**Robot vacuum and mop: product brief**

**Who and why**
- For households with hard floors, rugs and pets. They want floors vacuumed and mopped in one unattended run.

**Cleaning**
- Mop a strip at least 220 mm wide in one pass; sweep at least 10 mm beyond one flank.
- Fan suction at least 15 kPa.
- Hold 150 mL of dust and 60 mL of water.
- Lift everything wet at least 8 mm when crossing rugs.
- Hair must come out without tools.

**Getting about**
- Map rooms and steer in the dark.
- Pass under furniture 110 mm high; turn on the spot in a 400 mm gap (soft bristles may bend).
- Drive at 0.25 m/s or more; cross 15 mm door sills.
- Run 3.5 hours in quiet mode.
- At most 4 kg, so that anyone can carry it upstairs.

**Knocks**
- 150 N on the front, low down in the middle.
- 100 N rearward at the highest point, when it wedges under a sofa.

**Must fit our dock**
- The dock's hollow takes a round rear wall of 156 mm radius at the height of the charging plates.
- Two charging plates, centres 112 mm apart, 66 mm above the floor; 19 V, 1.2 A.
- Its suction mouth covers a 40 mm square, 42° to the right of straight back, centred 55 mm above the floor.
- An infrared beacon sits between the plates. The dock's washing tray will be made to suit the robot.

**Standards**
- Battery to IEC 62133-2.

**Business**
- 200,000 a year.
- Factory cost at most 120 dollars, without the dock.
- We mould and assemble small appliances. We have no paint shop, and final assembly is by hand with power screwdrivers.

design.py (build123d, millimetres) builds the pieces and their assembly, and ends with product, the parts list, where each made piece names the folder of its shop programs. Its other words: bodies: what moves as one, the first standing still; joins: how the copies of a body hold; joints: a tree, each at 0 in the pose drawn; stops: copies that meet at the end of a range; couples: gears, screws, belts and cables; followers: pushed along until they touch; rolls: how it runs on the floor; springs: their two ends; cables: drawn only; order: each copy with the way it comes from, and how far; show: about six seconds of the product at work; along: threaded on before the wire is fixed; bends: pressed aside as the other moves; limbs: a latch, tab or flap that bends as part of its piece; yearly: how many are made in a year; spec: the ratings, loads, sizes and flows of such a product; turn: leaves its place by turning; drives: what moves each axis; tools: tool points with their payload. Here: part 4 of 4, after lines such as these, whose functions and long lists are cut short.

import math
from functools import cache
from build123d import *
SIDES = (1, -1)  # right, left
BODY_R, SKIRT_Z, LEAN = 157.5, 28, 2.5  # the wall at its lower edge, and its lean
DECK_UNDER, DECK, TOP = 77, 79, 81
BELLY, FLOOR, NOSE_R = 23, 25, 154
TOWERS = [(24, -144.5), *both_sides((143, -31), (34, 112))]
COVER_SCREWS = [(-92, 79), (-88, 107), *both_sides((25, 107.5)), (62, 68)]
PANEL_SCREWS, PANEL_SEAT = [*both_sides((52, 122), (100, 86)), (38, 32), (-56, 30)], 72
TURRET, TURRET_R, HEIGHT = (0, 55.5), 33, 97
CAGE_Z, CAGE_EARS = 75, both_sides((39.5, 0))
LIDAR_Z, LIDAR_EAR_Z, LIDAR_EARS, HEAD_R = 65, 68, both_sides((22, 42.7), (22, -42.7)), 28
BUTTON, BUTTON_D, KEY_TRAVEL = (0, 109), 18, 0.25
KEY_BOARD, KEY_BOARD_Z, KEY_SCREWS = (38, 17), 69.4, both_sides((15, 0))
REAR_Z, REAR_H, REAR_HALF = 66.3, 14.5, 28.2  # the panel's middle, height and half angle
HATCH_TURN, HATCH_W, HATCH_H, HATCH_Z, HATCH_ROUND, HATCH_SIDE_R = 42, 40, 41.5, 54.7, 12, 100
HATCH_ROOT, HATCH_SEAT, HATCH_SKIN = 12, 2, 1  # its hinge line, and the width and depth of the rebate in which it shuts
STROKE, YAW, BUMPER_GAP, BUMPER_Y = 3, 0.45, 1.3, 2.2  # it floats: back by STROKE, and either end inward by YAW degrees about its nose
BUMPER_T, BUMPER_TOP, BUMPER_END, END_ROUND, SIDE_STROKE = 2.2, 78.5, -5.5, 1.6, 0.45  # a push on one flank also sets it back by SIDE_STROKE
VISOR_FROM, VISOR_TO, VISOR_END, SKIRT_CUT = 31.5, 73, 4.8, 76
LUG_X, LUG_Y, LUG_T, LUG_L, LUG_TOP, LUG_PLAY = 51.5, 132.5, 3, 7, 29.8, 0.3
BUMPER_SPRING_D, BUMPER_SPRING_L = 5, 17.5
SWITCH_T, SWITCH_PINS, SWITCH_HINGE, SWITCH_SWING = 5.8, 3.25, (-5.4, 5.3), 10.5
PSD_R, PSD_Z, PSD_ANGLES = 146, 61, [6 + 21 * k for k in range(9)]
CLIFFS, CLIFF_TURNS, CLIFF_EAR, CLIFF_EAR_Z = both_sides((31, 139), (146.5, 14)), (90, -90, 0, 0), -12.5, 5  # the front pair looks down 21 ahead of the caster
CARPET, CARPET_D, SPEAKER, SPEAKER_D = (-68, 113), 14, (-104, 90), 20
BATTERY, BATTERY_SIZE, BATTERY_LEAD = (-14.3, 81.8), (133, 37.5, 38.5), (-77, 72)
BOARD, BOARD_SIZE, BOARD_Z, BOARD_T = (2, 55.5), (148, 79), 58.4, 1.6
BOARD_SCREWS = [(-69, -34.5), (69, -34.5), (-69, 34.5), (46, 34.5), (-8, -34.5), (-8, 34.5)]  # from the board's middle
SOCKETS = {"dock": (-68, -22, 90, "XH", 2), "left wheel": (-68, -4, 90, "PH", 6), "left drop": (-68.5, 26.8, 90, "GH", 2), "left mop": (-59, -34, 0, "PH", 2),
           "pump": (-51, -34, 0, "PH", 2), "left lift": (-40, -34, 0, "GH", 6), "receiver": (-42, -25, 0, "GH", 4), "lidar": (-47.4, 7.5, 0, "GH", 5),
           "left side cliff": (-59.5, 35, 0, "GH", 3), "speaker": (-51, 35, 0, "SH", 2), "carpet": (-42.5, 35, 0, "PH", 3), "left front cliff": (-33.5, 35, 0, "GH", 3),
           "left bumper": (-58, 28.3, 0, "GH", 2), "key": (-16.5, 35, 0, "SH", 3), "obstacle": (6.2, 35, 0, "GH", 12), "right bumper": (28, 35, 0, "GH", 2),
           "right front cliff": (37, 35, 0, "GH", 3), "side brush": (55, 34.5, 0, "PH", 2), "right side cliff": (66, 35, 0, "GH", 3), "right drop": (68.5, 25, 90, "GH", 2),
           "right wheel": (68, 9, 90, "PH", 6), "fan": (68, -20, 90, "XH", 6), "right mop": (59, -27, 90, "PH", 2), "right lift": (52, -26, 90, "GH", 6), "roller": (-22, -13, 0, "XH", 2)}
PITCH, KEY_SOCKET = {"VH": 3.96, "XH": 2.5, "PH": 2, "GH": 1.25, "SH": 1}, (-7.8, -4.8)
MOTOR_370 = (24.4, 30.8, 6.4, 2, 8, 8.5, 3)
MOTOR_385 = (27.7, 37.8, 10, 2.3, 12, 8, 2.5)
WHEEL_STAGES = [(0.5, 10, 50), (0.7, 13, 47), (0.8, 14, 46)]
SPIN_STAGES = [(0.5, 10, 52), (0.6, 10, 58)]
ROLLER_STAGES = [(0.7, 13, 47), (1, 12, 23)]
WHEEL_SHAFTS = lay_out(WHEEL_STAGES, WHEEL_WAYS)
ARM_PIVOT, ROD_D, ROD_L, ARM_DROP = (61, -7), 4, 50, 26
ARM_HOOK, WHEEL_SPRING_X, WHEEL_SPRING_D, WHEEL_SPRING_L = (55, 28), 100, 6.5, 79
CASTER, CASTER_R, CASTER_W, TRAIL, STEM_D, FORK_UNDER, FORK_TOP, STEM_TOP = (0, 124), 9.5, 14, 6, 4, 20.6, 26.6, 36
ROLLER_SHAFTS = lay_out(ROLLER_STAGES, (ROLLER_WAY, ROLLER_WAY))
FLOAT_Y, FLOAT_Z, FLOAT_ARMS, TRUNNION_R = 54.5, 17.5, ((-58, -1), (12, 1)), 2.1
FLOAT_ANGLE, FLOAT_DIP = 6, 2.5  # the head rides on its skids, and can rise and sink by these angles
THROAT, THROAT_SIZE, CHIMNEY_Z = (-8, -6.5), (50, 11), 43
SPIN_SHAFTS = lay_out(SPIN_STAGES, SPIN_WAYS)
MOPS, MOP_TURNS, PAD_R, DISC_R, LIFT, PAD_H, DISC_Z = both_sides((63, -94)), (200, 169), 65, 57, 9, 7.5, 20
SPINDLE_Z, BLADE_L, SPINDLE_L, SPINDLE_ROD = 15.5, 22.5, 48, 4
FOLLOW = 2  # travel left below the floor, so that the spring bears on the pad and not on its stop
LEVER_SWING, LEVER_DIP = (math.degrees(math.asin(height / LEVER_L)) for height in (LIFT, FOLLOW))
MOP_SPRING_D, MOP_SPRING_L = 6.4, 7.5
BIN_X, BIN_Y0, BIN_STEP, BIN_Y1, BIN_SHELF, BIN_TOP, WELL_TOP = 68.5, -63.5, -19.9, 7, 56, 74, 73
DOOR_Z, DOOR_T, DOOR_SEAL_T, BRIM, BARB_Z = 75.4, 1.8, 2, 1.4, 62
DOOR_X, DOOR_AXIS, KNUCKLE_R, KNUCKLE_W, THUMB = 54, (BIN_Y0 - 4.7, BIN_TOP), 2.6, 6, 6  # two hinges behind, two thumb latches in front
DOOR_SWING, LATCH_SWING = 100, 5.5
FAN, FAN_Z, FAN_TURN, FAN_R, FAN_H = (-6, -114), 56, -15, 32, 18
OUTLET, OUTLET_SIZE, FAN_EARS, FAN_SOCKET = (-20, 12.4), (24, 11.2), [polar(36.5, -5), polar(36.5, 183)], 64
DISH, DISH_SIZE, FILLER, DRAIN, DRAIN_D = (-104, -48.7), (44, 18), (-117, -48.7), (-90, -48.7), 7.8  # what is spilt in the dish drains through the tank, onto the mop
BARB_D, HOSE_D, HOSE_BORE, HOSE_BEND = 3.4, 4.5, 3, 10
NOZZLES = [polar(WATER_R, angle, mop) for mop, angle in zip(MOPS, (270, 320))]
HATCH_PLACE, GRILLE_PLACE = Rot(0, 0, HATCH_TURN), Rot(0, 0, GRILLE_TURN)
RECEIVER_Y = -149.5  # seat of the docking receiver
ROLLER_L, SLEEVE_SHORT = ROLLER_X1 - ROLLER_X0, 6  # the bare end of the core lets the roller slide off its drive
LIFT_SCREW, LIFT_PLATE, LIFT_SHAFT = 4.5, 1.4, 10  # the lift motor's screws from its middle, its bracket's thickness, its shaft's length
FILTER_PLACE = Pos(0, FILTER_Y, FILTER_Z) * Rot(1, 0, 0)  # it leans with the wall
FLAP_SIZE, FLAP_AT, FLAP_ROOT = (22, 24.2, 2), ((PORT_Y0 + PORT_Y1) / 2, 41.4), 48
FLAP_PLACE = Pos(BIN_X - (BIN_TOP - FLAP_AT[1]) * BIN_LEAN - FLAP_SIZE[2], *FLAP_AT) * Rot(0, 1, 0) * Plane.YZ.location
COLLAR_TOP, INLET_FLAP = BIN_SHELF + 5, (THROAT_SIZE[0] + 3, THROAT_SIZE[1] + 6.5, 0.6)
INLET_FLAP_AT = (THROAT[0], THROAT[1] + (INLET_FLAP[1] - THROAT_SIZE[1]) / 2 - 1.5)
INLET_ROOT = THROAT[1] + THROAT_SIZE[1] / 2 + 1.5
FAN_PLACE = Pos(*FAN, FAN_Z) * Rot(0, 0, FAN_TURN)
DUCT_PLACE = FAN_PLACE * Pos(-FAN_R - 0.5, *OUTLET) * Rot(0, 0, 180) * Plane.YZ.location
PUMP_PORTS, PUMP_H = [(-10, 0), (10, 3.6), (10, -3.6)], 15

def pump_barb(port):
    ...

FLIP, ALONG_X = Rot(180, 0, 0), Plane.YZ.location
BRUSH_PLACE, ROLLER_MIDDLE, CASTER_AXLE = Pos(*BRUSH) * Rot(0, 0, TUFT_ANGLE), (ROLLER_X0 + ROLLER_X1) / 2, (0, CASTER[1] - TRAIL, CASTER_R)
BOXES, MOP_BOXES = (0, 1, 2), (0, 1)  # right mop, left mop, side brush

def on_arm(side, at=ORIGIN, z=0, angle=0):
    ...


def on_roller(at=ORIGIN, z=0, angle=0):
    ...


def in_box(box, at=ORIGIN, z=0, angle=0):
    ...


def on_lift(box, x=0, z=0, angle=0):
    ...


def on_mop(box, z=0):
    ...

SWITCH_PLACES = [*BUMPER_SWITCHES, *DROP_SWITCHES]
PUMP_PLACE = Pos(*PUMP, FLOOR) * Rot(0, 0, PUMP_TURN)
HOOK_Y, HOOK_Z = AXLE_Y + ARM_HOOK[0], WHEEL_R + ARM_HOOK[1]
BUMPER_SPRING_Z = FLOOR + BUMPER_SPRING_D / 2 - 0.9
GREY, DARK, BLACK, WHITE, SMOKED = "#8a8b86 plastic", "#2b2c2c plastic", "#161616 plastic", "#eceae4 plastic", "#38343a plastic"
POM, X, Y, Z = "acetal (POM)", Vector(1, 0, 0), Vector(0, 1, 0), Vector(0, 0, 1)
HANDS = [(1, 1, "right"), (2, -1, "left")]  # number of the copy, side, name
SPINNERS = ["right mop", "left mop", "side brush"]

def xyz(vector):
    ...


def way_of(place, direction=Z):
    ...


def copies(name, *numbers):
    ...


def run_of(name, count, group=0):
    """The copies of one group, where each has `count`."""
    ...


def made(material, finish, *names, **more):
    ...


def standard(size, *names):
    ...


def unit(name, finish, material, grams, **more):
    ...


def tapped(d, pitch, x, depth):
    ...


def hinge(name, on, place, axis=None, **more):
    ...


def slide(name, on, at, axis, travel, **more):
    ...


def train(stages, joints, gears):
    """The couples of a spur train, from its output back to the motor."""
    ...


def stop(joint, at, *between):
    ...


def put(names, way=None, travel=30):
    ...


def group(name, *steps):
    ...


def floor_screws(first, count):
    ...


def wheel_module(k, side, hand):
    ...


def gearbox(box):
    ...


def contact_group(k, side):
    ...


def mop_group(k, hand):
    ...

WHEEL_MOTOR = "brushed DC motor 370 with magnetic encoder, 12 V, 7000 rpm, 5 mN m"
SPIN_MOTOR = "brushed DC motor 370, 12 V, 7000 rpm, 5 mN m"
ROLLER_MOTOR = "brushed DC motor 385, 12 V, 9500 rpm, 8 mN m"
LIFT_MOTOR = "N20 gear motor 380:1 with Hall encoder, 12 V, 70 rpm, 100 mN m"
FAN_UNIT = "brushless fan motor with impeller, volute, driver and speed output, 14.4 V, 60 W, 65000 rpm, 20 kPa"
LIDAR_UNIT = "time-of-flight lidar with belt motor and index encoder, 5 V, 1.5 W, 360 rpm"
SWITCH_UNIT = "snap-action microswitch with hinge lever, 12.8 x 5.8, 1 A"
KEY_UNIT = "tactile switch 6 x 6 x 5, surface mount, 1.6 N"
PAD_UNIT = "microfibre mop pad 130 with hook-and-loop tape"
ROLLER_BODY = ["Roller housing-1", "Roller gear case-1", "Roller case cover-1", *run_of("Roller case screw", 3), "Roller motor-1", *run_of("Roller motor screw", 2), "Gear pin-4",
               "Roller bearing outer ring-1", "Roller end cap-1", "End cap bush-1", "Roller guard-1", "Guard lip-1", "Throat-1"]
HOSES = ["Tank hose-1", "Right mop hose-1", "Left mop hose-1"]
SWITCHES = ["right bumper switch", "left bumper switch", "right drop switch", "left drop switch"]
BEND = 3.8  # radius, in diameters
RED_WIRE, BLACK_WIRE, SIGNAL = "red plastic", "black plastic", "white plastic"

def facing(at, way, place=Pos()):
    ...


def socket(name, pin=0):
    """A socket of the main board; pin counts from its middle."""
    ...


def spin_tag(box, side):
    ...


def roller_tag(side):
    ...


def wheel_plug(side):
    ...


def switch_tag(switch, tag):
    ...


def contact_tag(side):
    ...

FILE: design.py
def psd_tag(k, side):
    return facing((PSD_R + 2, side * 9.45, PSD_Z + 8.6), Y * side, Rot(0, 0, PSD_ANGLES[k]))


def lead(d, finish, start, out, corners, back, end, free=None):
    """A cable in straight runs, bent round each corner. out, back: its runs from the two terminals. free: a body, and the terminal on it to which the cable then hangs."""
    path = [start.position, *[(start * Pos(0, 0, out)).position] * bool(out), *map(Vector, corners), *[(end * Pos(0, 0, back)).position] * bool(back), end.position]
    runs = [(b - a).normalized() for a, b in zip(path, path[1:])]
    points = [("frame", path[0], runs[0])]
    for corner, before, after in zip(path[1:], runs, runs[1:]):
        half, radius = math.radians(before.get_angle(after)) / 2, BEND * d
        reach, inward = radius * math.tan(half), (after - before).normalized() * radius * (1 / math.cos(half) - 1)
        points += [("frame", corner - before * reach, before), ("frame", corner + inward, before + after), ("frame", corner + after * reach, after)]
    points += [("frame", path[-1], runs[-1]), *[(body, place.position, -way_of(place)) for body, place in filter(None, [free])]]
    return {"d": d, "finish": finish, "through": [[body, xyz(at), xyz(way.normalized())] for body, at, way in points]}


def twin(cable, aside):
    strands = {1: [], -1: []}
    for body, at, way in cable["through"]:
        aside = (aside - Vector(way) * aside.dot(Vector(way))).normalized()
        for side, points in strands.items():
            points.append([body, xyz(Vector(at) + aside * side * cable["d"] / 4), way])
    return [{"d": cable["d"] / 2, "finish": finish, "through": strands[side]} for side, finish in zip(SIDES, (cable["finish"], BLACK_WIRE))]


def flat_lead(name, d, finish, *way):
    """A flat lead from the main board; the middle pair of its socket's pins carries the supply."""
    plug = socket(name, -(SOCKETS[name][4] % 2) / 2)
    return twin(lead(d, finish, plug, *way), -way_of(plug, X))


CABLES = [
    *[lead(d, finish, Pos(*BATTERY_LEAD, 50.8) * Pos(0, pin * PITCH["VH"]), 13, [], 0, Pos(-59, BATTERY_LEAD[1] + pin * PITCH["VH"], 63.8)) for d, finish, pin in ((2, RED_WIRE, 1), (1.2, SIGNAL, 0), (2, BLACK_WIRE, -1))],
    *flat_lead("lidar", 1.2, SIGNAL, 13, [(-54, 50, 73)], 15, facing((-34, -12, 2), -X, Pos(*TURRET, LIDAR_Z))),
    *[strand for k in range(len(PSD_ANGLES) - 1) for strand in twin({"d": 1.6, "finish": SIGNAL, "through": [["frame", xyz(tag.position), xyz(way_of(tag) * side)] for side in SIDES for tag in [psd_tag(k + (side < 0), side)]]}, Z)],
    # charging contacts
    lead(1.5, RED_WIRE, socket("dock", -0.5), 15.6, [(-73, 12, 75.6), (-73, -86, 75.6), (-29, -91, 75.6), (-29, -145, 75.6), (18, -151, 75.6), (35, -146, 74), (44, -132, 68)], 11, contact_tag(1)),
    lead(1.5, BLACK_WIRE, socket("dock", 0.5), 15.6, [(-74.8, 16, 75.6), (-74.8, -89.5, 75.6), (-35, -95, 75.6), (-35, -128, 75.6), (-38, -143, 75), (-50, -143, 68)], 0, contact_tag(-1)),
    # motors; the left mop has its leads crossed, and so turns against the right
    *flat_lead("fan", 2.2, RED_WIRE, 16, [(75, 16, 75), (74, 9, 74), (72, -76, 69)], 7, facing((FAN_R + 3, 0, FAN_H - 5), X, FAN_PLACE * Rot(0, 0, FAN_SOCKET))),
    *flat_lead("right wheel", 2, SIGNAL, 15, [(67, 27, 75)], 9, facing((80, 36, 63), -Y), ("right arm", wheel_plug(1))),
    *flat_lead("left wheel", 2, SIGNAL, 14, [(-68, 27, 74)], 9, facing((-80, 36, 63), -Y), ("left arm", wheel_plug(-1))),
    lead(1.3, RED_WIRE, socket("roller", -0.5), 16, [], 8, facing((-6, 39, 42.4), -X), ("roller float", roller_tag(1))),
    lead(1.3, BLACK_WIRE, socket("roller", 0.5), 19, [], 6, facing((-6, 47, 39.4), -X), ("roller float", roller_tag(-1))),
    lead(1.3, RED_WIRE, socket("side brush", -0.5), 13, [], 0, spin_tag(2, 1)),
    lead(1.3, BLACK_WIRE, socket("side brush", 0.5), 13, [], 0, spin_tag(2, -1)),
    lead(1.3, RED_WIRE, socket("right mop", -0.5), 13, [(72, 11, 75), (72, -71, 72), (49, -98, 72)], 0, spin_tag(0, 1)),
    lead(1.3, BLACK_WIRE, socket("right mop", 0.5), 11, [(73, 21, 72), (72, -75, 66)], 0, spin_tag(0, -1)),
    lead(1.3, RED_WIRE, socket("left mop", -0.5), 12, [(-76, 11, 69), (-76, -56, 69)], 0, spin_tag(1, -1)),
    lead(1.3, BLACK_WIRE, socket("left mop", 0.5), 12, [(-76, 6, 72), (-76, -60, 72)], 0, spin_tag(1, 1)),
    *flat_lead("right lift", 1.8, SIGNAL, 15.4, [(66, 17, 75.4), (73, 6, 69), (73, -69, 64)], 11, facing((0, -5, -26.5), -Y, on_lift(0))),
    *flat_lead("left lift", 1.8, SIGNAL, 12, [(-73, 17, 67), (-73, -66, 67), (-104, -66, 56), (-104, -91, 48)], 4, facing((-6, 0, -26.5), -X, on_lift(1))),
    *flat_lead("pump", 1.8, RED_WIRE, 15, [(-72, 9, 69), (-72, -93, 69), (-50, -102, 62)], 6, PUMP_PLACE * Pos(0, 0, PUMP_H)),
    # switches
    *[lead(0.8, finish, socket("key", pin), 12.2 + pin, [], 8, facing((*KEY_SOCKET, BOARD_T + 1.2), -Y, Pos(*BUTTON, KEY_BOARD_Z) * Pos(pin * PITCH["GH"], 0))) for finish, pin in ((RED_WIRE, -1), (SIGNAL, 0), (BLACK_WIRE, 1))],
    lead(1, SIGNAL, socket("right bumper", -0.5), 15.8, [(60, 87, 75.8), (90, 78, 75.8)], 10, switch_tag(0, -1)),
    lead(1, SIGNAL, socket("right bumper", 0.5), 14.3, [(60, 85.5, 75.8), (92, 74, 75.8)], 10, switch_tag(0, 0)),
    lead(1, SIGNAL, socket("left bumper", -0.5), 14.5, [(-66, 80, 75.8), (-92, 74, 75.8)], 10, switch_tag(1, 0)),
    lead(1, SIGNAL, socket("left bumper", 0.5), 16, [(-66, 82, 76), (-90, 78, 75.8)], 10, switch_tag(1, -1)),
    lead(1, SIGNAL, socket("right drop", -0.5), 7, [(73, 67, 71), (97, 16, 36)], 4, switch_tag(2, -1)),
    lead(1, SIGNAL, socket("right drop", 0.5), 10, [(78, 60, 65), (95, 19, 36)], 5, switch_tag(2, 0)),
    lead(1, SIGNAL, socket("left drop", -0.5), 8, [(-82, 73, 68), (-89, 18, 35)], 4, switch_tag(3, -1)),
    lead(1, SIGNAL, socket("left drop", 0.5), 8, [(-81, 76, 68), (-91, 16, 33)], 3, switch_tag(3, 0)),
    # sensors and voice
    *flat_lead("obstacle", 1.6, SIGNAL, 15.2, [(8, 122, 75.2), (0, 132, 70)], 6, facing((0, PSD_R, PSD_Z + 8), -Y)),
    *flat_lead("right front cliff", 1.6, SIGNAL, 11, [(43, 112, 66), (34, 139, 60)], 8, Pos(*CLIFFS[0], FLOOR + 9)),
    *flat_lead("left front cliff", 1.6, SIGNAL, 11, [(-43, 112, 66), (-34, 139, 60)], 8, Pos(*CLIFFS[1], FLOOR + 9)),
    *flat_lead("right side cliff", 1.6, SIGNAL, 7, [(68, 88, 74), (130, 28, 74)], 20, Pos(*CLIFFS[2], FLOOR + 9)),
    *flat_lead("left side cliff", 1.6, SIGNAL, 8, [(-63, 86, 74), (-139, 14, 74)], 2, Pos(*CLIFFS[3], FLOOR + 9)),
    *flat_lead("carpet", 1.6, SIGNAL, 14, [(-55, 97, 69)], 6, Pos(*CARPET, FLOOR + 8)),
    *flat_lead("receiver", 1.6, SIGNAL, 13.8, [(-74, 17, 73.8), (-74, -87.7, 73.8), (-48, -91, 75.6), (-32, -93, 75.6), (-32, -145, 75.6), (-31, -148, REAR_Z)], 0, facing((-21, RECEIVER_Y + 0.6, REAR_Z), -X)),
    *flat_lead("speaker", 1.6, RED_WIRE, 9, [(-62, 90, 72)], 11, Pos(*SPEAKER, FLOOR + 4)),
]

product = {
    "name": "Robot vacuum and mop",
    "yearly": 200000,
    "pieces": {
        **made("ABS", GREY, "Top shell", "Front panel", "Lid", "Button", "Rear panel", "Grille", "Bumper"),
        **made("PC-ABS", GREY, "Turret cage"),
        **made("PC", SMOKED, "Bumper window", "Rear window"),
        **made("TPU", GREY, "Hatch"),
        **made("TPU", BLACK, "Side brush hub"),
        **made("ABS", DARK, "Chassis", "Bottom cover", "Sensor carrier", "Right wheel hood", "Left wheel hood", "Right wheel arm", "Left wheel arm",
               "Roller housing", "Roller gear case", "Roller case cover", "Roller guard", "Roller core", "Gearbox case", "Mop gearbox lid", "Brush gearbox lid",
               "Intake duct", "Emptying chute"),
        **made("ABS", GREY, "Wheel rim"),
        **made("ABS", BLACK, "Mop disc", "Contact holder"),
        **made("ABS", "clear", "Dust bin", "Bin door", "Bin grip", "Water tank", "Tank lid"),
        # Nylon pinions run against acetal wheels. Each gear case and each mop's blade is given a shot of synthetic grease
        **made("PA6", WHITE, "Motor pinion", "Roller pinion"),
        **made(POM, WHITE, "Wheel fast gear", "Wheel slow gear", "Wheel axle gear", "Roller gear", "Roller drive gear", "Roller journal", "Roller end cap",
               "Gearbox gear", "Mop gear", "Brush gear", "Lift flange", "Lift lever"),
        **made(POM, DARK, "Right arm cover", "Left arm cover"),
        **made("PA6", BLACK, "Caster fork", "Caster wheel"),
        **made("TPE", "black rubber", "Tyre", "Roller sleeve", "Exhaust duct", "Tank plug"),
        **made("silicone", "black rubber", "Throat"),
        **made("rubber EPDM", "grey rubber", "Guard lip", "Port flap", "Inlet flap"),
        **made("foam", "black foam", "Bin gasket", "Filter gasket", "Chute gasket", "Door seal", "Fan seal", "Filler seal"),
        **made("brass C260", "nickel", "Charging contact"),
        **made("cold-heading steel C10C", "zinc steel", "Mop spindle", "Caster stem", "Caster axle"),
        **made("mild steel S235", "zinc steel", "Counterweight"),
        **made("stainless steel 304", "stainless steel", "Wheel spring", "Mop spring", "Bumper spring"),
        **made("FR4", "green", "Main board", "Key board"),
        **standard("TAPPING 2.9x9.5", "Cover screw", "Floor screw", "Tower screw", "Hub screw", "Fan screw"),
        **standard("TAPPING 2.2x6.5", "Panel screw", "Cage screw", "Lidar screw", "Key board screw", "Carrier screw", "Cliff sensor screw", "Main board screw", "Arm screw",
                   "Roller case screw", "Gearbox screw", "Pump screw"),
        **standard("TAPPING 2.9x25", "Counterweight screw"),
        # The motors' screws are ordered with a nylon locking patch, which the size doesn't say
        **standard("ISO7045 M3x5", "Wheel motor screw", "Spin motor screw"),
        **standard("ISO7045 M2.5x5", "Roller motor screw"),
        **standard("ISO7045 M1.6x3", "Lift motor screw"),
        **standard("MAGNET 6x3", "Lid magnet", "Deck magnet", "Mop magnet"),
        **standard("ISO2338 2x16", "Wheel gear pin"),
        **standard("ISO2338 2x14", "Gear pin"),
        **standard("ISO2338 4x50", "Pivot rod"),
        **standard("DIN6799 3.2", "Spindle clip"),
        **standard("BEARING 688", "Roller bearing outer ring", "Roller bearing inner ring"),
        "Axle bush": unit("sintered bronze bush 8 x 12 x 8", "bronze", "sintered bronze", 3.4),
        "End cap bush": unit("sintered bronze bush 5 x 9 x 5", "bronze", "sintered bronze", 1.5),
        "Gearbox bush": unit("sintered bronze bush 12 x 16 x 4", "bronze", "sintered bronze", 2.4),
        "Wheel motor": unit(WHEEL_MOTOR, "zinc steel", "steel", 52, threads=tapped(MOTOR_370[6], 0.5, MOTOR_370[5], 4)),
        "Wheel motor shaft": unit(WHEEL_MOTOR, "steel", "steel", 2.5),
        "Spin motor": unit(SPIN_MOTOR, "zinc steel", "steel", 50, threads=tapped(MOTOR_370[6], 0.5, MOTOR_370[5], 4)),
        "Spin motor shaft": unit(SPIN_MOTOR, "steel", "steel", 0.3),
        "Roller motor": unit(ROLLER_MOTOR, "zinc steel", "steel", 75, threads=tapped(MOTOR_385[6], 0.45, MOTOR_385[5], 4)),
        "Roller motor shaft": unit(ROLLER_MOTOR, "steel", "steel", 0.5),
        "Lift motor": unit(LIFT_MOTOR, "zinc steel", "steel", 10.5, threads=tapped(1.6, 0.35, LIFT_SCREW, 2.5)),
        "Lift motor shaft": unit(LIFT_MOTOR, "steel", "steel", 0.8),
        "Fan housing": unit(FAN_UNIT, BLACK, "PA6-GF30", 95),
        "Fan impeller": unit(FAN_UNIT, DARK, "PA6-GF30", 20),
        "Lidar base": unit(LIDAR_UNIT, BLACK, "ABS", 55),
        "Lidar head": unit(LIDAR_UNIT, BLACK, "PC", 30),
        "Microswitch": unit(SWITCH_UNIT, BLACK, "PA6", 0.7),
        "Microswitch lever": unit(SWITCH_UNIT, "stainless steel", "stainless steel", 0.1),
        "Key switch": unit(KEY_UNIT, BLACK, "PA6", 0.25),
        "Key plunger": unit(KEY_UNIT, BLACK, "PA6", 0.05),
        "Battery": unit("lithium-ion battery pack 4S2P 18650, 14.4 V, 5.2 Ah, with protection board and thermistor", "blue plastic", "PVC", 400),
        "Battery socket": unit("battery connector with three sprung pins, 10 A", BLACK, "PA6", 1),
        "Hatch seal": unit("self-adhesive closed-cell foam tape 3 x 3, cut to length", "black foam", "foam", 0.2),
        "Hinge pin": unit("slotted spring pin ISO 13337 2 x 14, light duty", "stainless steel", "stainless steel", 0.15),
        "Hose clip": unit("spring band hose clip 4.5", "zinc steel", "spring steel", 0.15),
        "Obstacle sensor": unit("infrared PSD distance sensor, analogue output, 3.3 V, 26 mA", BLACK, "PC", 1.5),
        "Cliff sensor": unit("infrared cliff sensor, 3.3 V, 10 mA", BLACK, "PC", 2),
        "Carpet sensor": unit("ultrasonic carpet sensor, 300 kHz, 5 V, 10 mA", "aluminium", "aluminium", 4),
        "Dock receiver": unit("twin infrared receiver module, 38 kHz, 3.3 V", BLACK, "FR4", 2),
        "Speaker": unit("round loudspeaker 20 mm, 8 ohm, 0.5 W", BLACK, "steel", 2.5),
        "Water pump": unit("diaphragm water pump with two outlets and check valves, 12 V, 1.2 W", WHITE, "PP", 22),
        **{name: unit("silicone hose 3 x 4.5, cut to length", "white rubber", "silicone", grams, tube=HOSE_D) for name, grams in (("Tank hose", 1.1), ("Right mop hose", 1.4), ("Left mop hose", 0.7))},
        "HEPA filter": unit("pleated HEPA filter 84 x 42 x 10", "white", "paper", 9),
        "Mop pad": unit(PAD_UNIT, "#e6e2da fabric", "fabric", 16),
        "Hook tape": unit(PAD_UNIT, "black fabric", "fabric", 2),
        "Bristle tuft": unit("nylon bristle tuft in a ferrule", "#2a2826 plastic", "PA6", 0.5, flexible=True),
    },
    "bodies": {
        "frame": ["Chassis-1"],
        "bumper": ["Bumper-1", "Bumper window-1"],
        "button": ["Button-1", "Key plunger-1"],
        "lid": ["Lid-1", *copies("Lid magnet", 1, 2)],
        "bin": ["Dust bin-1", *copies("Hinge pin", 1, 2), "HEPA filter-1", "Filter gasket-1", "Port flap-1", "Inlet flap-1"],
        "bin door": ["Bin door-1", "Bin grip-1", "Door seal-1"],
        "lidar": ["Lidar head-1"],
        "fan": ["Fan impeller-1"],
        "caster swivel": ["Caster fork-1", "Caster axle-1"],
        "caster wheel": ["Caster wheel-1"],
        "roller float": ROLLER_BODY,
        "roller": ["Roller drive gear-1", "Roller bearing inner ring-1", "Roller core-1", "Roller sleeve-1", "Roller journal-1"],
        "roller gear": ["Roller gear-1"],
        "roller rotor": ["Roller motor shaft-1", "Roller pinion-1"],
        "side brush": ["Brush gear-1", "Side brush hub-1", *run_of("Bristle tuft", 3)],
        **{name: [f"Microswitch lever-{k + 1}"] for k, name in enumerate(SWITCHES)},
        **{f"{name} gear": [f"Gearbox gear-{k + 1}"] for k, name in enumerate(SPINNERS)},
        **{f"{name} rotor": [f"Spin motor shaft-{k + 1}", f"Motor pinion-{k + 3}"] for k, name in enumerate(SPINNERS)},
        **{f"{hand} {name}": members for k, _, hand in HANDS for name, members in {
            "arm": [f"{hand.title()} wheel arm-1", f"{hand.title()} arm cover-1", *run_of("Arm screw", 3, k - 1), f"Wheel motor-{k}",
                    *run_of("Wheel motor screw", 2, k - 1), *run_of("Wheel gear pin", 2, k - 1), f"Axle bush-{k}"],
            "wheel": [f"Wheel axle gear-{k}", f"Wheel rim-{k}", f"Tyre-{k}", f"Hub screw-{k}"],
            "slow gear": [f"Wheel slow gear-{k}"],
            "fast gear": [f"Wheel fast gear-{k}"],
            "wheel rotor": [f"Wheel motor shaft-{k}", f"Motor pinion-{k}"],
            "mop": [f"Mop gear-{k}"],
            "mop lift": [f"{piece}-{k}" for piece in ("Mop spindle", "Lift flange", "Spindle clip", "Mop disc", "Mop magnet", "Hook tape", "Mop pad")],
            "lift lever": [f"Lift motor shaft-{k}", f"Lift lever-{k}"],
        }.items()},
    },
    # The welds are ultrasonic, and their energy directors are not drawn; the gear pins are a light push fit, and the lids shut them in
    "joins": [
        ["Rear panel-1", "Top shell-1", "glue"], ["Grille-1", "Top shell-1", "glue"],
        ["Hatch-1", "Top shell-1", "glue"],  # beyond its hinge line only
        ["Rear window-1", "Rear panel-1", "glue"], ["Dock receiver-1", "Rear window-1", "glue"], ["Bumper window-1", "Bumper-1", "glue"],
        ["Key switch-1", "Key board-1", "solder"],
        ["Button-1", "Key plunger-1", "press"],  # a light push fit; its flange keeps the button under the panel
        *[[name, "Sensor carrier-1", "glue"] for name in (*run_of("Obstacle sensor", len(PSD_ANGLES)), *copies("Microswitch", 1, 2))],
        *[[name, "Chassis-1", "glue"] for name in (*copies("Microswitch", 3, 4), "Speaker-1", "Carpet sensor-1", "Battery socket-1")],
        ["Intake duct-1", "Chassis-1", "glue"], ["Emptying chute-1", "Chassis-1", "glue"],  # a bead of sealant round each foot, while screws hold them
        ["Caster stem-1", "Chassis-1", "press"], ["Caster axle-1", "Caster fork-1", "press"],  # pulled out by hand, with its wheel
        ["Roller gear case-1", "Roller housing-1", "weld"], ["Roller guard-1", "Roller housing-1", "snap"], ["Guard lip-1", "Roller guard-1", "glue"], ["Throat-1", "Roller housing-1", "press"],
        ["Gear pin-4", "Roller gear case-1", "press"], ["Roller bearing outer ring-1", "Roller gear case-1", "press"], ["Roller bearing inner ring-1", "Roller drive gear-1", "press"],
        ["Roller pinion-1", "Roller motor shaft-1", "press"], ["Roller sleeve-1", "Roller core-1", "overmould"], ["Roller journal-1", "Roller core-1", "press"],
        ["End cap bush-1", "Roller end cap-1", "press"],
        *[[name, "Side brush hub-1", "glue"] for name in run_of("Bristle tuft", 3)],
        ["Side brush hub-1", "Brush gear-1", "snap"],
        ["Port flap-1", "Dust bin-1", "glue"], ["Inlet flap-1", "Dust bin-1", "glue"],  # each along one edge only
        *[[name, "Dust bin-1", "press"] for name in copies("Hinge pin", 1, 2)], ["Bin grip-1", "Bin door-1", "weld"], ["Door seal-1", "Bin door-1", "glue"], ["Filter gasket-1", "HEPA filter-1", "glue"],
        ["Chute gasket-1", "Emptying chute-1", "glue"], ["Bin gasket-1", "Intake duct-1", "glue"], ["Fan seal-1", "Intake duct-1", "glue"],
        ["Hatch seal-1", "Emptying chute-1", "glue"], ["Exhaust duct-1", "Fan housing-1", "press"], ["Tank lid-1", "Water tank-1", "weld"], ["Filler seal-1", "Tank lid-1", "glue"],
        ["Tank plug-1", "Tank lid-1", "press"],  # pulled out by hand for filling
        *[[name, end, "press"] for name, other in zip(HOSES, ("Water tank-1", "Chassis-1", "Chassis-1")) for end in ("Water pump-1", other)],
        *[[f"Hose clip-{k}", name, "clamp"] for k, name in enumerate(HOSES, 1)],
        *[join for k in (1, 2, 3) for join in (
            [f"Gear pin-{k}", f"Gearbox case-{k}", "press"], [f"Gearbox bush-{2 * k - 1}", f"Gearbox case-{k}", "press"],
            [f"Gearbox bush-{2 * k}", f"Mop gearbox lid-{k}" if k < 3 else "Brush gearbox lid-1", "press"], [f"Motor pinion-{k + 2}", f"Spin motor shaft-{k}", "press"])],
        *[join for k, _, hand in HANDS for join in (
            [f"Lid magnet-{k}", "Lid-1", "glue"], [f"Deck magnet-{k}", "Top shell-1", "glue"],
            [f"Contact holder-{k}", f"Charging contact-{k}", "overmould"], [f"Contact holder-{k}", "Rear panel-1", "glue"],
            *[[name, f"{hand.title()} wheel arm-1", "press"] for name in (f"Axle bush-{k}", *run_of("Wheel gear pin", 2, k - 1))],
            [f"Motor pinion-{k}", f"Wheel motor shaft-{k}", "press"], [f"Tyre-{k}", f"Wheel rim-{k}", "overmould"],
            [f"Lift lever-{k}", f"Lift motor shaft-{k}", "press"], [f"Lift flange-{k}", f"Mop spindle-{k}", "press"], [f"Spindle clip-{k}", f"Mop spindle-{k}", "snap"],
            [f"Mop magnet-{k}", f"Mop disc-{k}", "glue"], [f"Mop magnet-{k}", f"Mop spindle-{k}", "magnet"], [f"Hook tape-{k}", f"Mop disc-{k}", "glue"])],
    ],
    "joints": [
        slide("bumper", "frame", (0, BODY_R, 50), -Y, {"slide": [0, STROKE], "turn": [-YAW, YAW]}, type="turn-slide", about=xyz(Z), after={"bumper.slide": SIDE_STROKE}),
        slide("button", "frame", (*BUTTON, TOP), -Z, [0, KEY_TRAVEL]),
        slide("lid", "frame", (0, -60, TOP), Z, [0, 160], loose=True),  # it lifts right off, against two pairs of magnets
        slide("bin", "frame", (0, -30, BIN_TOP), Z, [0, 60], loose=True, after={"lid": 160}),
        hinge("bin door", "bin", Pos(DOOR_X, *DOOR_AXIS), X, range=[0, DOOR_SWING], holds_by=["Bin door-1", "Dust bin-1"], after={"lid": 160, "bin": 60, "right latch": LATCH_SWING, "left latch": LATCH_SWING}),
        hinge("lidar", "frame", Pos(*TURRET, CAGE_Z)),
        hinge("fan", "frame", FAN_PLACE),
        hinge("caster swivel", "frame", Pos(*CASTER, FORK_TOP)),
        hinge("caster wheel", "caster swivel", Pos(*CASTER_AXLE), -X),
        hinge("roller float", "frame", Pos(FLOAT_ARMS[1][0], FLOAT_Y, FLOAT_Z), -X, range=[-FLOAT_DIP, FLOAT_ANGLE], lifted=True),
        *[hinge(name, "roller float", on_roller(at), -X) for name, (at, _) in zip(("roller", "roller gear", "roller rotor"), ROLLER_SHAFTS)],
        *[hinge(name + part, "frame", in_box(k, at)) for k, name in enumerate(SPINNERS) for part, (at, _) in zip(("", " gear", " rotor"), SPIN_SHAFTS)],
        *[hinge(name, "frame", place * Pos(*SWITCH_HINGE, SWITCH_T / 2) * FLIP, range=[0, SWITCH_SWING]) for name, place in zip(SWITCHES, SWITCH_PLACES)],
        *[joint for k, side, hand in HANDS for joint in (
            hinge(f"{hand} arm", "frame", on_arm(side, ARM_PIVOT), X, range=[0, ARM_DROP], lifted=True),
            *[hinge(f"{hand} {name}", f"{hand} arm", on_arm(side, at), -X) for name, (at, _) in zip(("wheel", "slow gear", "fast gear", "wheel rotor"), WHEEL_SHAFTS)],
            # a mop makes its 9 mm stroke on the floor; only the last 2 mm need a dip in the floor, or the robot lifted
            slide(f"{hand} mop lift", f"{hand} mop", on_mop(k - 1, FLOOR).position, Z, [-LIFT - FOLLOW, 0], lifted=True),
            hinge(f"{hand} lift lever", "frame", on_lift(k - 1), range=[-LEVER_SWING - LEVER_DIP, 0], lifted=True))],
    ],
    "limbs": [
        {"name": "hatch", "of": "Hatch-1", "box": [[-HATCH_W, -165, 30], [HATCH_ROOT, -140, 80]], "at": xyz((HATCH_PLACE * Pos(HATCH_ROOT, -155, HATCH_Z)).position), "axis": [0, 0, 1], "range": [0, 45]},
        {"name": "port flap", "of": "Port flap-1", "box": [[-15, -15, -1], [15, FLAP_ROOT - FLAP_AT[1], 2]], "at": xyz((FLAP_PLACE * Pos(0, FLAP_ROOT - FLAP_AT[1], FLAP_SIZE[2])).position), "axis": [0, -1, 0], "range": [0, 35]},
        {"name": "inlet flap", "of": "Inlet flap-1", "box": [[-30, -15, -1], [30, INLET_ROOT - INLET_FLAP_AT[1], 2]], "at": [THROAT[0], INLET_ROOT, COLLAR_TOP + INLET_FLAP[2]], "axis": [-1, 0, 0], "range": [0, 60]},
        *[{"name": f"{hand} latch", "of": "Bin door-1", "box": [[side * DOOR_X - 6, BIN_Y1, BARB_Z - 4], [side * DOOR_X + 6, BIN_Y1 + THUMB + 1, DOOR_Z - 0.2]],
           "at": [side * DOOR_X, BIN_Y1 + 2.3, DOOR_Z - 0.2], "axis": [1, 0, 0], "range": [0, LATCH_SWING]} for _, side, hand in HANDS],
    ],
    "stops": [
        stop("bumper.slide", 0, "Bumper-1", "Chassis-1"), stop("bumper.slide", STROKE, "Bumper-1", "Chassis-1"),
        stop("bin door", DOOR_SWING, "Bin door-1", "Dust bin-1"),
        stop("roller float", -FLOAT_DIP, "Roller housing-1", "Bottom cover-1"), stop("roller float", FLOAT_ANGLE, "Roller housing-1", "Chassis-1"),
        *[entry for k, _, hand in HANDS for entry in (
            stop(f"{hand} arm", 0, f"{hand.title()} wheel arm-1", f"{hand.title()} wheel hood-1"), stop(f"{hand} arm", ARM_DROP, f"{hand.title()} wheel arm-1", "Chassis-1"),
            stop(f"{hand} mop lift", 0, f"Mop disc-{k}", f"Mop gear-{k}"), stop(f"{hand} mop lift", -LIFT - FOLLOW, f"Lift flange-{k}", f"Mop gear-{k}"))],
    ],
    "couples": [
        *train(ROLLER_STAGES, ["roller", "roller gear", "roller rotor"], ["Roller drive gear-1", "Roller gear-1", "Roller pinion-1"]),
        *[couple for k, name in enumerate(SPINNERS, 1) for couple in
          train(SPIN_STAGES, [name, f"{name} gear", f"{name} rotor"], [f"Mop gear-{k}" if k < 3 else "Brush gear-1", f"Gearbox gear-{k}", f"Motor pinion-{k + 2}"])],
        *[couple for k, _, hand in HANDS for couple in
          train(WHEEL_STAGES, [f"{hand} {name}" for name in ("wheel", "slow gear", "fast gear", "wheel rotor")], [f"{name}-{k}" for name in ("Wheel axle gear", "Wheel slow gear", "Wheel fast gear", "Motor pinion")])],
    ],
    "followers": [entry for k, _, hand in HANDS for entry in (
        {"joint": f"{hand} mop lift", "between": [f"Lift flange-{k}", f"Lift lever-{k}"], "toward": -1},
        {"joint": f"{hand} bumper switch", "between": [f"Microswitch lever-{k}", "Bumper window-1"], "toward": -1},
        {"joint": f"{hand} drop switch", "between": [f"Microswitch lever-{k + 2}", f"{hand.title()} wheel arm-1"], "toward": -1})],
    "bends": [["Throat-1", "Dust bin-1"], ["Throat-1", "Chassis-1"]],
    "springs": [entry for k, side, hand in HANDS for entry in (
        {"copy": f"Wheel spring-{k}", "from": [f"{hand} arm", [side * WHEEL_SPRING_X, HOOK_Y, HOOK_Z]], "to": ["frame", [side * WHEEL_SPRING_X, HOOK_Y - WHEEL_SPRING_L, HOOK_Z]]},
        {"copy": f"Bumper spring-{k}", "from": ["bumper", [side * LUG_X, LUG_Y, BUMPER_SPRING_Z]], "to": ["frame", [side * LUG_X, LUG_Y - BUMPER_SPRING_L, BUMPER_SPRING_Z]]},
        {"copy": f"Mop spring-{k}", "from": [f"{hand} mop lift", [*MOPS[k - 1], SPINDLE_Z + BLADE_L]], "to": [f"{hand} mop", [*MOPS[k - 1], SPINDLE_Z + BLADE_L + MOP_SPRING_L]]})],
    "rolls": {"along": [0, 1, 0], "wheels": [["right wheel", "Tyre-1"], ["left wheel", "Tyre-2"], ["caster wheel", "Caster wheel-1"]]},
    "drives": [
        {"joint": "lidar", "by": ["Lidar base-1", "Lidar head-1"], "rated": 0.004, "peak": 0.01, "speed": 2160},
        {"joint": "fan", "by": ["Fan housing-1", "Fan impeller-1"], "rated": 0.007, "peak": 0.01, "speed": 390000},
        {"joint": "roller", "by": ["Roller motor-1", "Roller motor shaft-1"], "rated": 0.045, "peak": 0.2, "speed": 7800},
        *[{"joint": name, "by": [f"Spin motor-{k}", f"Spin motor shaft-{k}"], "rated": 0.12, "peak": 0.35, "speed": 1200} for k, name in enumerate(SPINNERS, 1)],
        *[{"joint": f"{hand} wheel", "by": [f"Wheel motor-{k}", f"Wheel motor shaft-{k}"], "rated": 0.22, "peak": 0.8, "speed": 510} for k, _, hand in HANDS],
        *[{"joint": f"{hand} lift lever", "by": [f"Lift motor-{k}", f"Lift motor shaft-{k}"], "rated": 0.1, "peak": 0.18, "speed": 420} for k, _, hand in HANDS],
    ],
    "tools": [{"on": "Dust bin-1", "at": [0, -40, 45], "payload_kg": 0.1}, {"on": "Water tank-1", "at": [*FILLER, 45], "payload_kg": 0.09}],

    # Rail 14.4 V, 8 A: from the battery, by its three leads (plus, thermistor, minus), a 10 A fuse and the main switch, a P-channel MOSFET SUD45P03.
    #   The key or the dock turns the switch on, and the controller holds it on. Let go, it cuts every load from the pack: so the robot is shipped, and so it sleeps when stranded. It feeds:
    #   each wheel motor: H-bridge DRV8870 limited to 1.5 A; a six-core lead ("right wheel", "left wheel") with the encoder's two inputs
    #   each lift motor: H-bridge DRV8870 limited to 0.33 A; a six-core lead ("right lift", "left lift") with the encoder's two inputs
    #   roller, side brush, each mop and the pump: a resettable fuse each (1.1, 0.5, 0.5 and 0.2 A) and a low-side switch AO3400A (5 A) with shunt and diode; two wires each
    #   fan: its own driver, 4.2 A; a six-core lead ("fan") with doubled supply, speed command and speed signal
    #   the controller pulses the 12 V motors, so that their mean voltage stays at 12 V or less
    # Rail 5 V, 2 A: step-down AP63205. It feeds the lidar (flat five-core lead, serial port), the carpet sensor and the speaker's amplifier.
    # Rail 3.3 V, 2 A: step-down AP63203. It feeds controller, radio, encoders, four cliff sensors, the dock receiver and nine obstacle sensors (a twelve-core harness, each with its own core to a multiplexer).
    # Rail 19 V, 1.2 A: from the dock, by the two contacts ("dock"). Through one diode it feeds the charger, and through another both step-downs, so that the controller starts and charges a pack that has cut itself off.
    # Stop: the key ("key"), the bumper switches and the drop switches (two wires each) are inputs on which the controller turns every driver off; a long press opens the main switch. No axis has a brake.
    "cables": CABLES,
    "order": [
        *[step for hand in HANDS for step in wheel_module(*hand)],
        *[step for box in BOXES for step in gearbox(box)],
        group("roller module", put("Roller gear case-1"), put(["Roller bearing outer ring-1", "Roller bearing inner ring-1"], X), put("Gear pin-4", X), put("Roller housing-1", -X),
              put(["Roller motor-1", "Roller motor shaft-1"], -X, 13), put(run_of("Roller motor screw", 2), X), put("Roller drive gear-1", X), put("Roller gear-1", X), put("Roller pinion-1", X),
              put("Roller case cover-1", X), put(run_of("Roller case screw", 3), X)),
        group("caster", put("Caster fork-1"), put("Caster stem-1", -Z), put("Caster wheel-1", -Z), put("Caster axle-1", -X)),
        group("obstacle sensors", put("Sensor carrier-1"), put(run_of("Obstacle sensor", len(PSD_ANGLES)), Z), *[put([f"Microswitch-{k}", f"Microswitch lever-{k}"], Z) for k in (1, 2)]),
        group("intake", put("Intake duct-1"), put("Bin gasket-1", Y), put("Fan seal-1", Z)),
        group("chute", put("Emptying chute-1"), put("Chute gasket-1", -X)),
        *[group(f"hose {k}", put(name), put(f"Hose clip-{k}", way, 8)) for k, (name, way) in enumerate(zip(HOSES, (Y, -Z, -Z)), 1)],
        group("fan", put(["Fan housing-1", "Fan impeller-1"]), put("Exhaust duct-1", way_of(DUCT_PLACE))),
        group("tank", put("Water tank-1"), put("Tank lid-1", Z), put("Filler seal-1", Z), put("Tank plug-1", Z), put("@hose 1", -Y)),
        group("bumper", put("Bumper-1"), put("Bumper window-1", -Y, 170)),
        *[contact_group(k, side) for k, side, _ in HANDS],
        group("rear panel", put("Rear panel-1"), put("Rear window-1", Y), put("Dock receiver-1", Y), put("@contact 1", Y), put("@contact 2", Y)),
        group("key", put("Key board-1"), put(["Key switch-1", "Key plunger-1"], Z), put("Button-1", Z)),
        group("top", put("Top shell-1"), put("@rear panel", -Y, 40), put("Grille-1", way_of(GRILLE_PLACE, Y)), put("Hatch-1", -way_of(HATCH_PLACE, Y)),
              put(copies("Deck magnet", 1, 2), Z), put("Turret cage-1", Z), put(copies("Cage screw", 1, 2), Z), put("Front panel-1", Z), put(run_of("Panel screw", len(PANEL_SCREWS)), -Z, 60)),
        group("roller", put("Roller core-1"), put("Roller sleeve-1", X, 150), put("Roller journal-1", -X), put("End cap bush-1", -X), put("Roller end cap-1", -X)),
        group("guard", put("Roller guard-1"), put("Guard lip-1", -Y)),
        group("side brush", put("Side brush hub-1"), put(run_of("Bristle tuft", 3), Z)),
        *[mop_group(k, hand) for k, _, hand in HANDS],
        group("filter", put("HEPA filter-1"), put("Filter gasket-1", -Y)),
        group("door", put("Bin door-1"), put("Bin grip-1", Z), put("Door seal-1", -Z)),
        group("bin", put("Dust bin-1"), put("Port flap-1", X), put("Inlet flap-1", Z), put("@filter", way_of(FILTER_PLACE), 60),
              put("@door", Z), put("Hinge pin-1", X), put("Hinge pin-2", -X)),
        group("lid", put("Lid-1"), put(copies("Lid magnet", 1, 2), -Z)),

        put("Chassis-1"),
        put("@caster", -Z), put("Battery socket-1", -Z, 50), put("Carpet sensor-1", Z, 60), put("Speaker-1", Z, 60), put(run_of("Cliff sensor", 4), Z, 60), put(run_of("Cliff sensor screw", 4), Z, 60),
        *[put([f"Microswitch-{k}", f"Microswitch lever-{k}"], Z, 60) for k in (3, 4)],
        *[step for k, side, hand in HANDS for step in (put(f"@{hand} wheel module", Z, 80), put(f"Pivot rod-{k}", X * side, 70), put(f"{hand.title()} wheel hood-1", Z, 60), put(f"Wheel spring-{k}", Z))],
        floor_screws(1, 6),
        *[put(f"@{name} gearbox", Z, 70) for name in SPINNERS], floor_screws(7, 9),
        put("Water pump-1", Z, 60), put(copies("Pump screw", 1, 2), Z, 60), put("@intake", Z, 60), put("@chute", Z, 60), put("Hatch seal-1", -way_of(HATCH_PLACE, Y)), put("@tank", Z, 60), floor_screws(16, 7),
        put("@hose 2", Z, 60), put("@hose 3", Z, 60), put("@fan", Z, 40), put(copies("Fan screw", 1, 2), Z),
        put("Main board-1", Z), put(run_of("Main board screw", len(BOARD_SCREWS)), Z),
        put(copies("Bumper spring", 1, 2), Z, 60), put("Counterweight-1", Z, 50), put(copies("Counterweight screw", 1, 2), Z, 50), put("@obstacle sensors", Z), put(run_of("Carrier screw", 4), Z),
        put(["Lidar base-1", "Lidar head-1"], Z), put(run_of("Lidar screw", 4), Z), put("@key", Z), put(copies("Key board screw", 1, 2), Z),
        # Every lead is now plugged. Those of the contacts and the receiver lie on top of the rest, and reach while the shell stands on edge behind the robot
        put("@top", Z, 70), put(run_of("Tower screw", len(TOWERS)), -Z, 70), {"put": ["@bumper"], "path": [[0, 0, round(BELLY - LUG_TOP - 0.4, 1)], [0, 180, 0]]},
        # The roller's lead is plugged through the roof of its bay, ahead of the housing
        put("@roller module", -Z, 70), put("Throat-1", Z, 50), put("Battery-1", -Z, 60), put("Bottom cover-1", -Z), put(run_of("Cover screw", len(COVER_SCREWS)), -Z),
        {"put": ["@roller"], "path": [[-SLEEVE_SHORT - 0.2, 0, 0], [0, 0, -50]]}, put("@guard", -Z), put("@side brush", -Z),
        put("@right mop", -Z), put("@left mop", -Z), put("@bin", Z, 70), put("@lid", Z),
    ],
    "show": [
        {"move": {"button": KEY_TRAVEL}, "seconds": 0.3},
        {"move": {"button": 0, "right lift lever": -LEVER_SWING, "left lift lever": -LEVER_SWING, "lidar": 360, "fan": 1440}, "seconds": 1},
        {"move": {"roll": 300, "right mop": 900, "left mop": -900, "side brush": 1080, "roller": 2160, "lidar": 1800, "fan": 5760}, "seconds": 3, "steady": True},
        {"move": {"bumper.slide": STROKE}, "seconds": 0.3},
        {"move": {"roll": 150, "bumper.slide": 0, "right lift lever": 0, "left lift lever": 0, "side brush": 1440, "roller": 2880, "lidar": 2520, "fan": 7200}, "seconds": 1.4},
    ],
    "spec": {"size": [None, None, HEIGHT], "grams": 3200, "volts": 14.4, "watts": 21, "run_hours": 3.5, "loads": [
        {"on": "Turret cage-1", "newtons": 100, "way": [0, -1, 0], "at": [0, TURRET[1] + TURRET_R, HEIGHT - 3]},
        {"on": "Bumper-1", "newtons": 150, "way": [0, -1, 0], "at": [0, BODY_R + STROKE + BUMPER_T, VISOR_FROM - 2]}], "flows": [
        {"of": "water", "bar": 0.1, "in": [*FILLER, 45], "out": [*pump_barb(0)[0][:2], FLOOR + PUMP_H + 2], "bore": 1.2},
        *[{"of": "water", "bar": 0.3, "in": [*pump_barb(k + 1)[0][:2], FLOOR + PUMP_H + 2], "out": [*NOZZLES[k], BELLY + 1], "bore": 1.2} for k in MOP_BOXES]]},
}
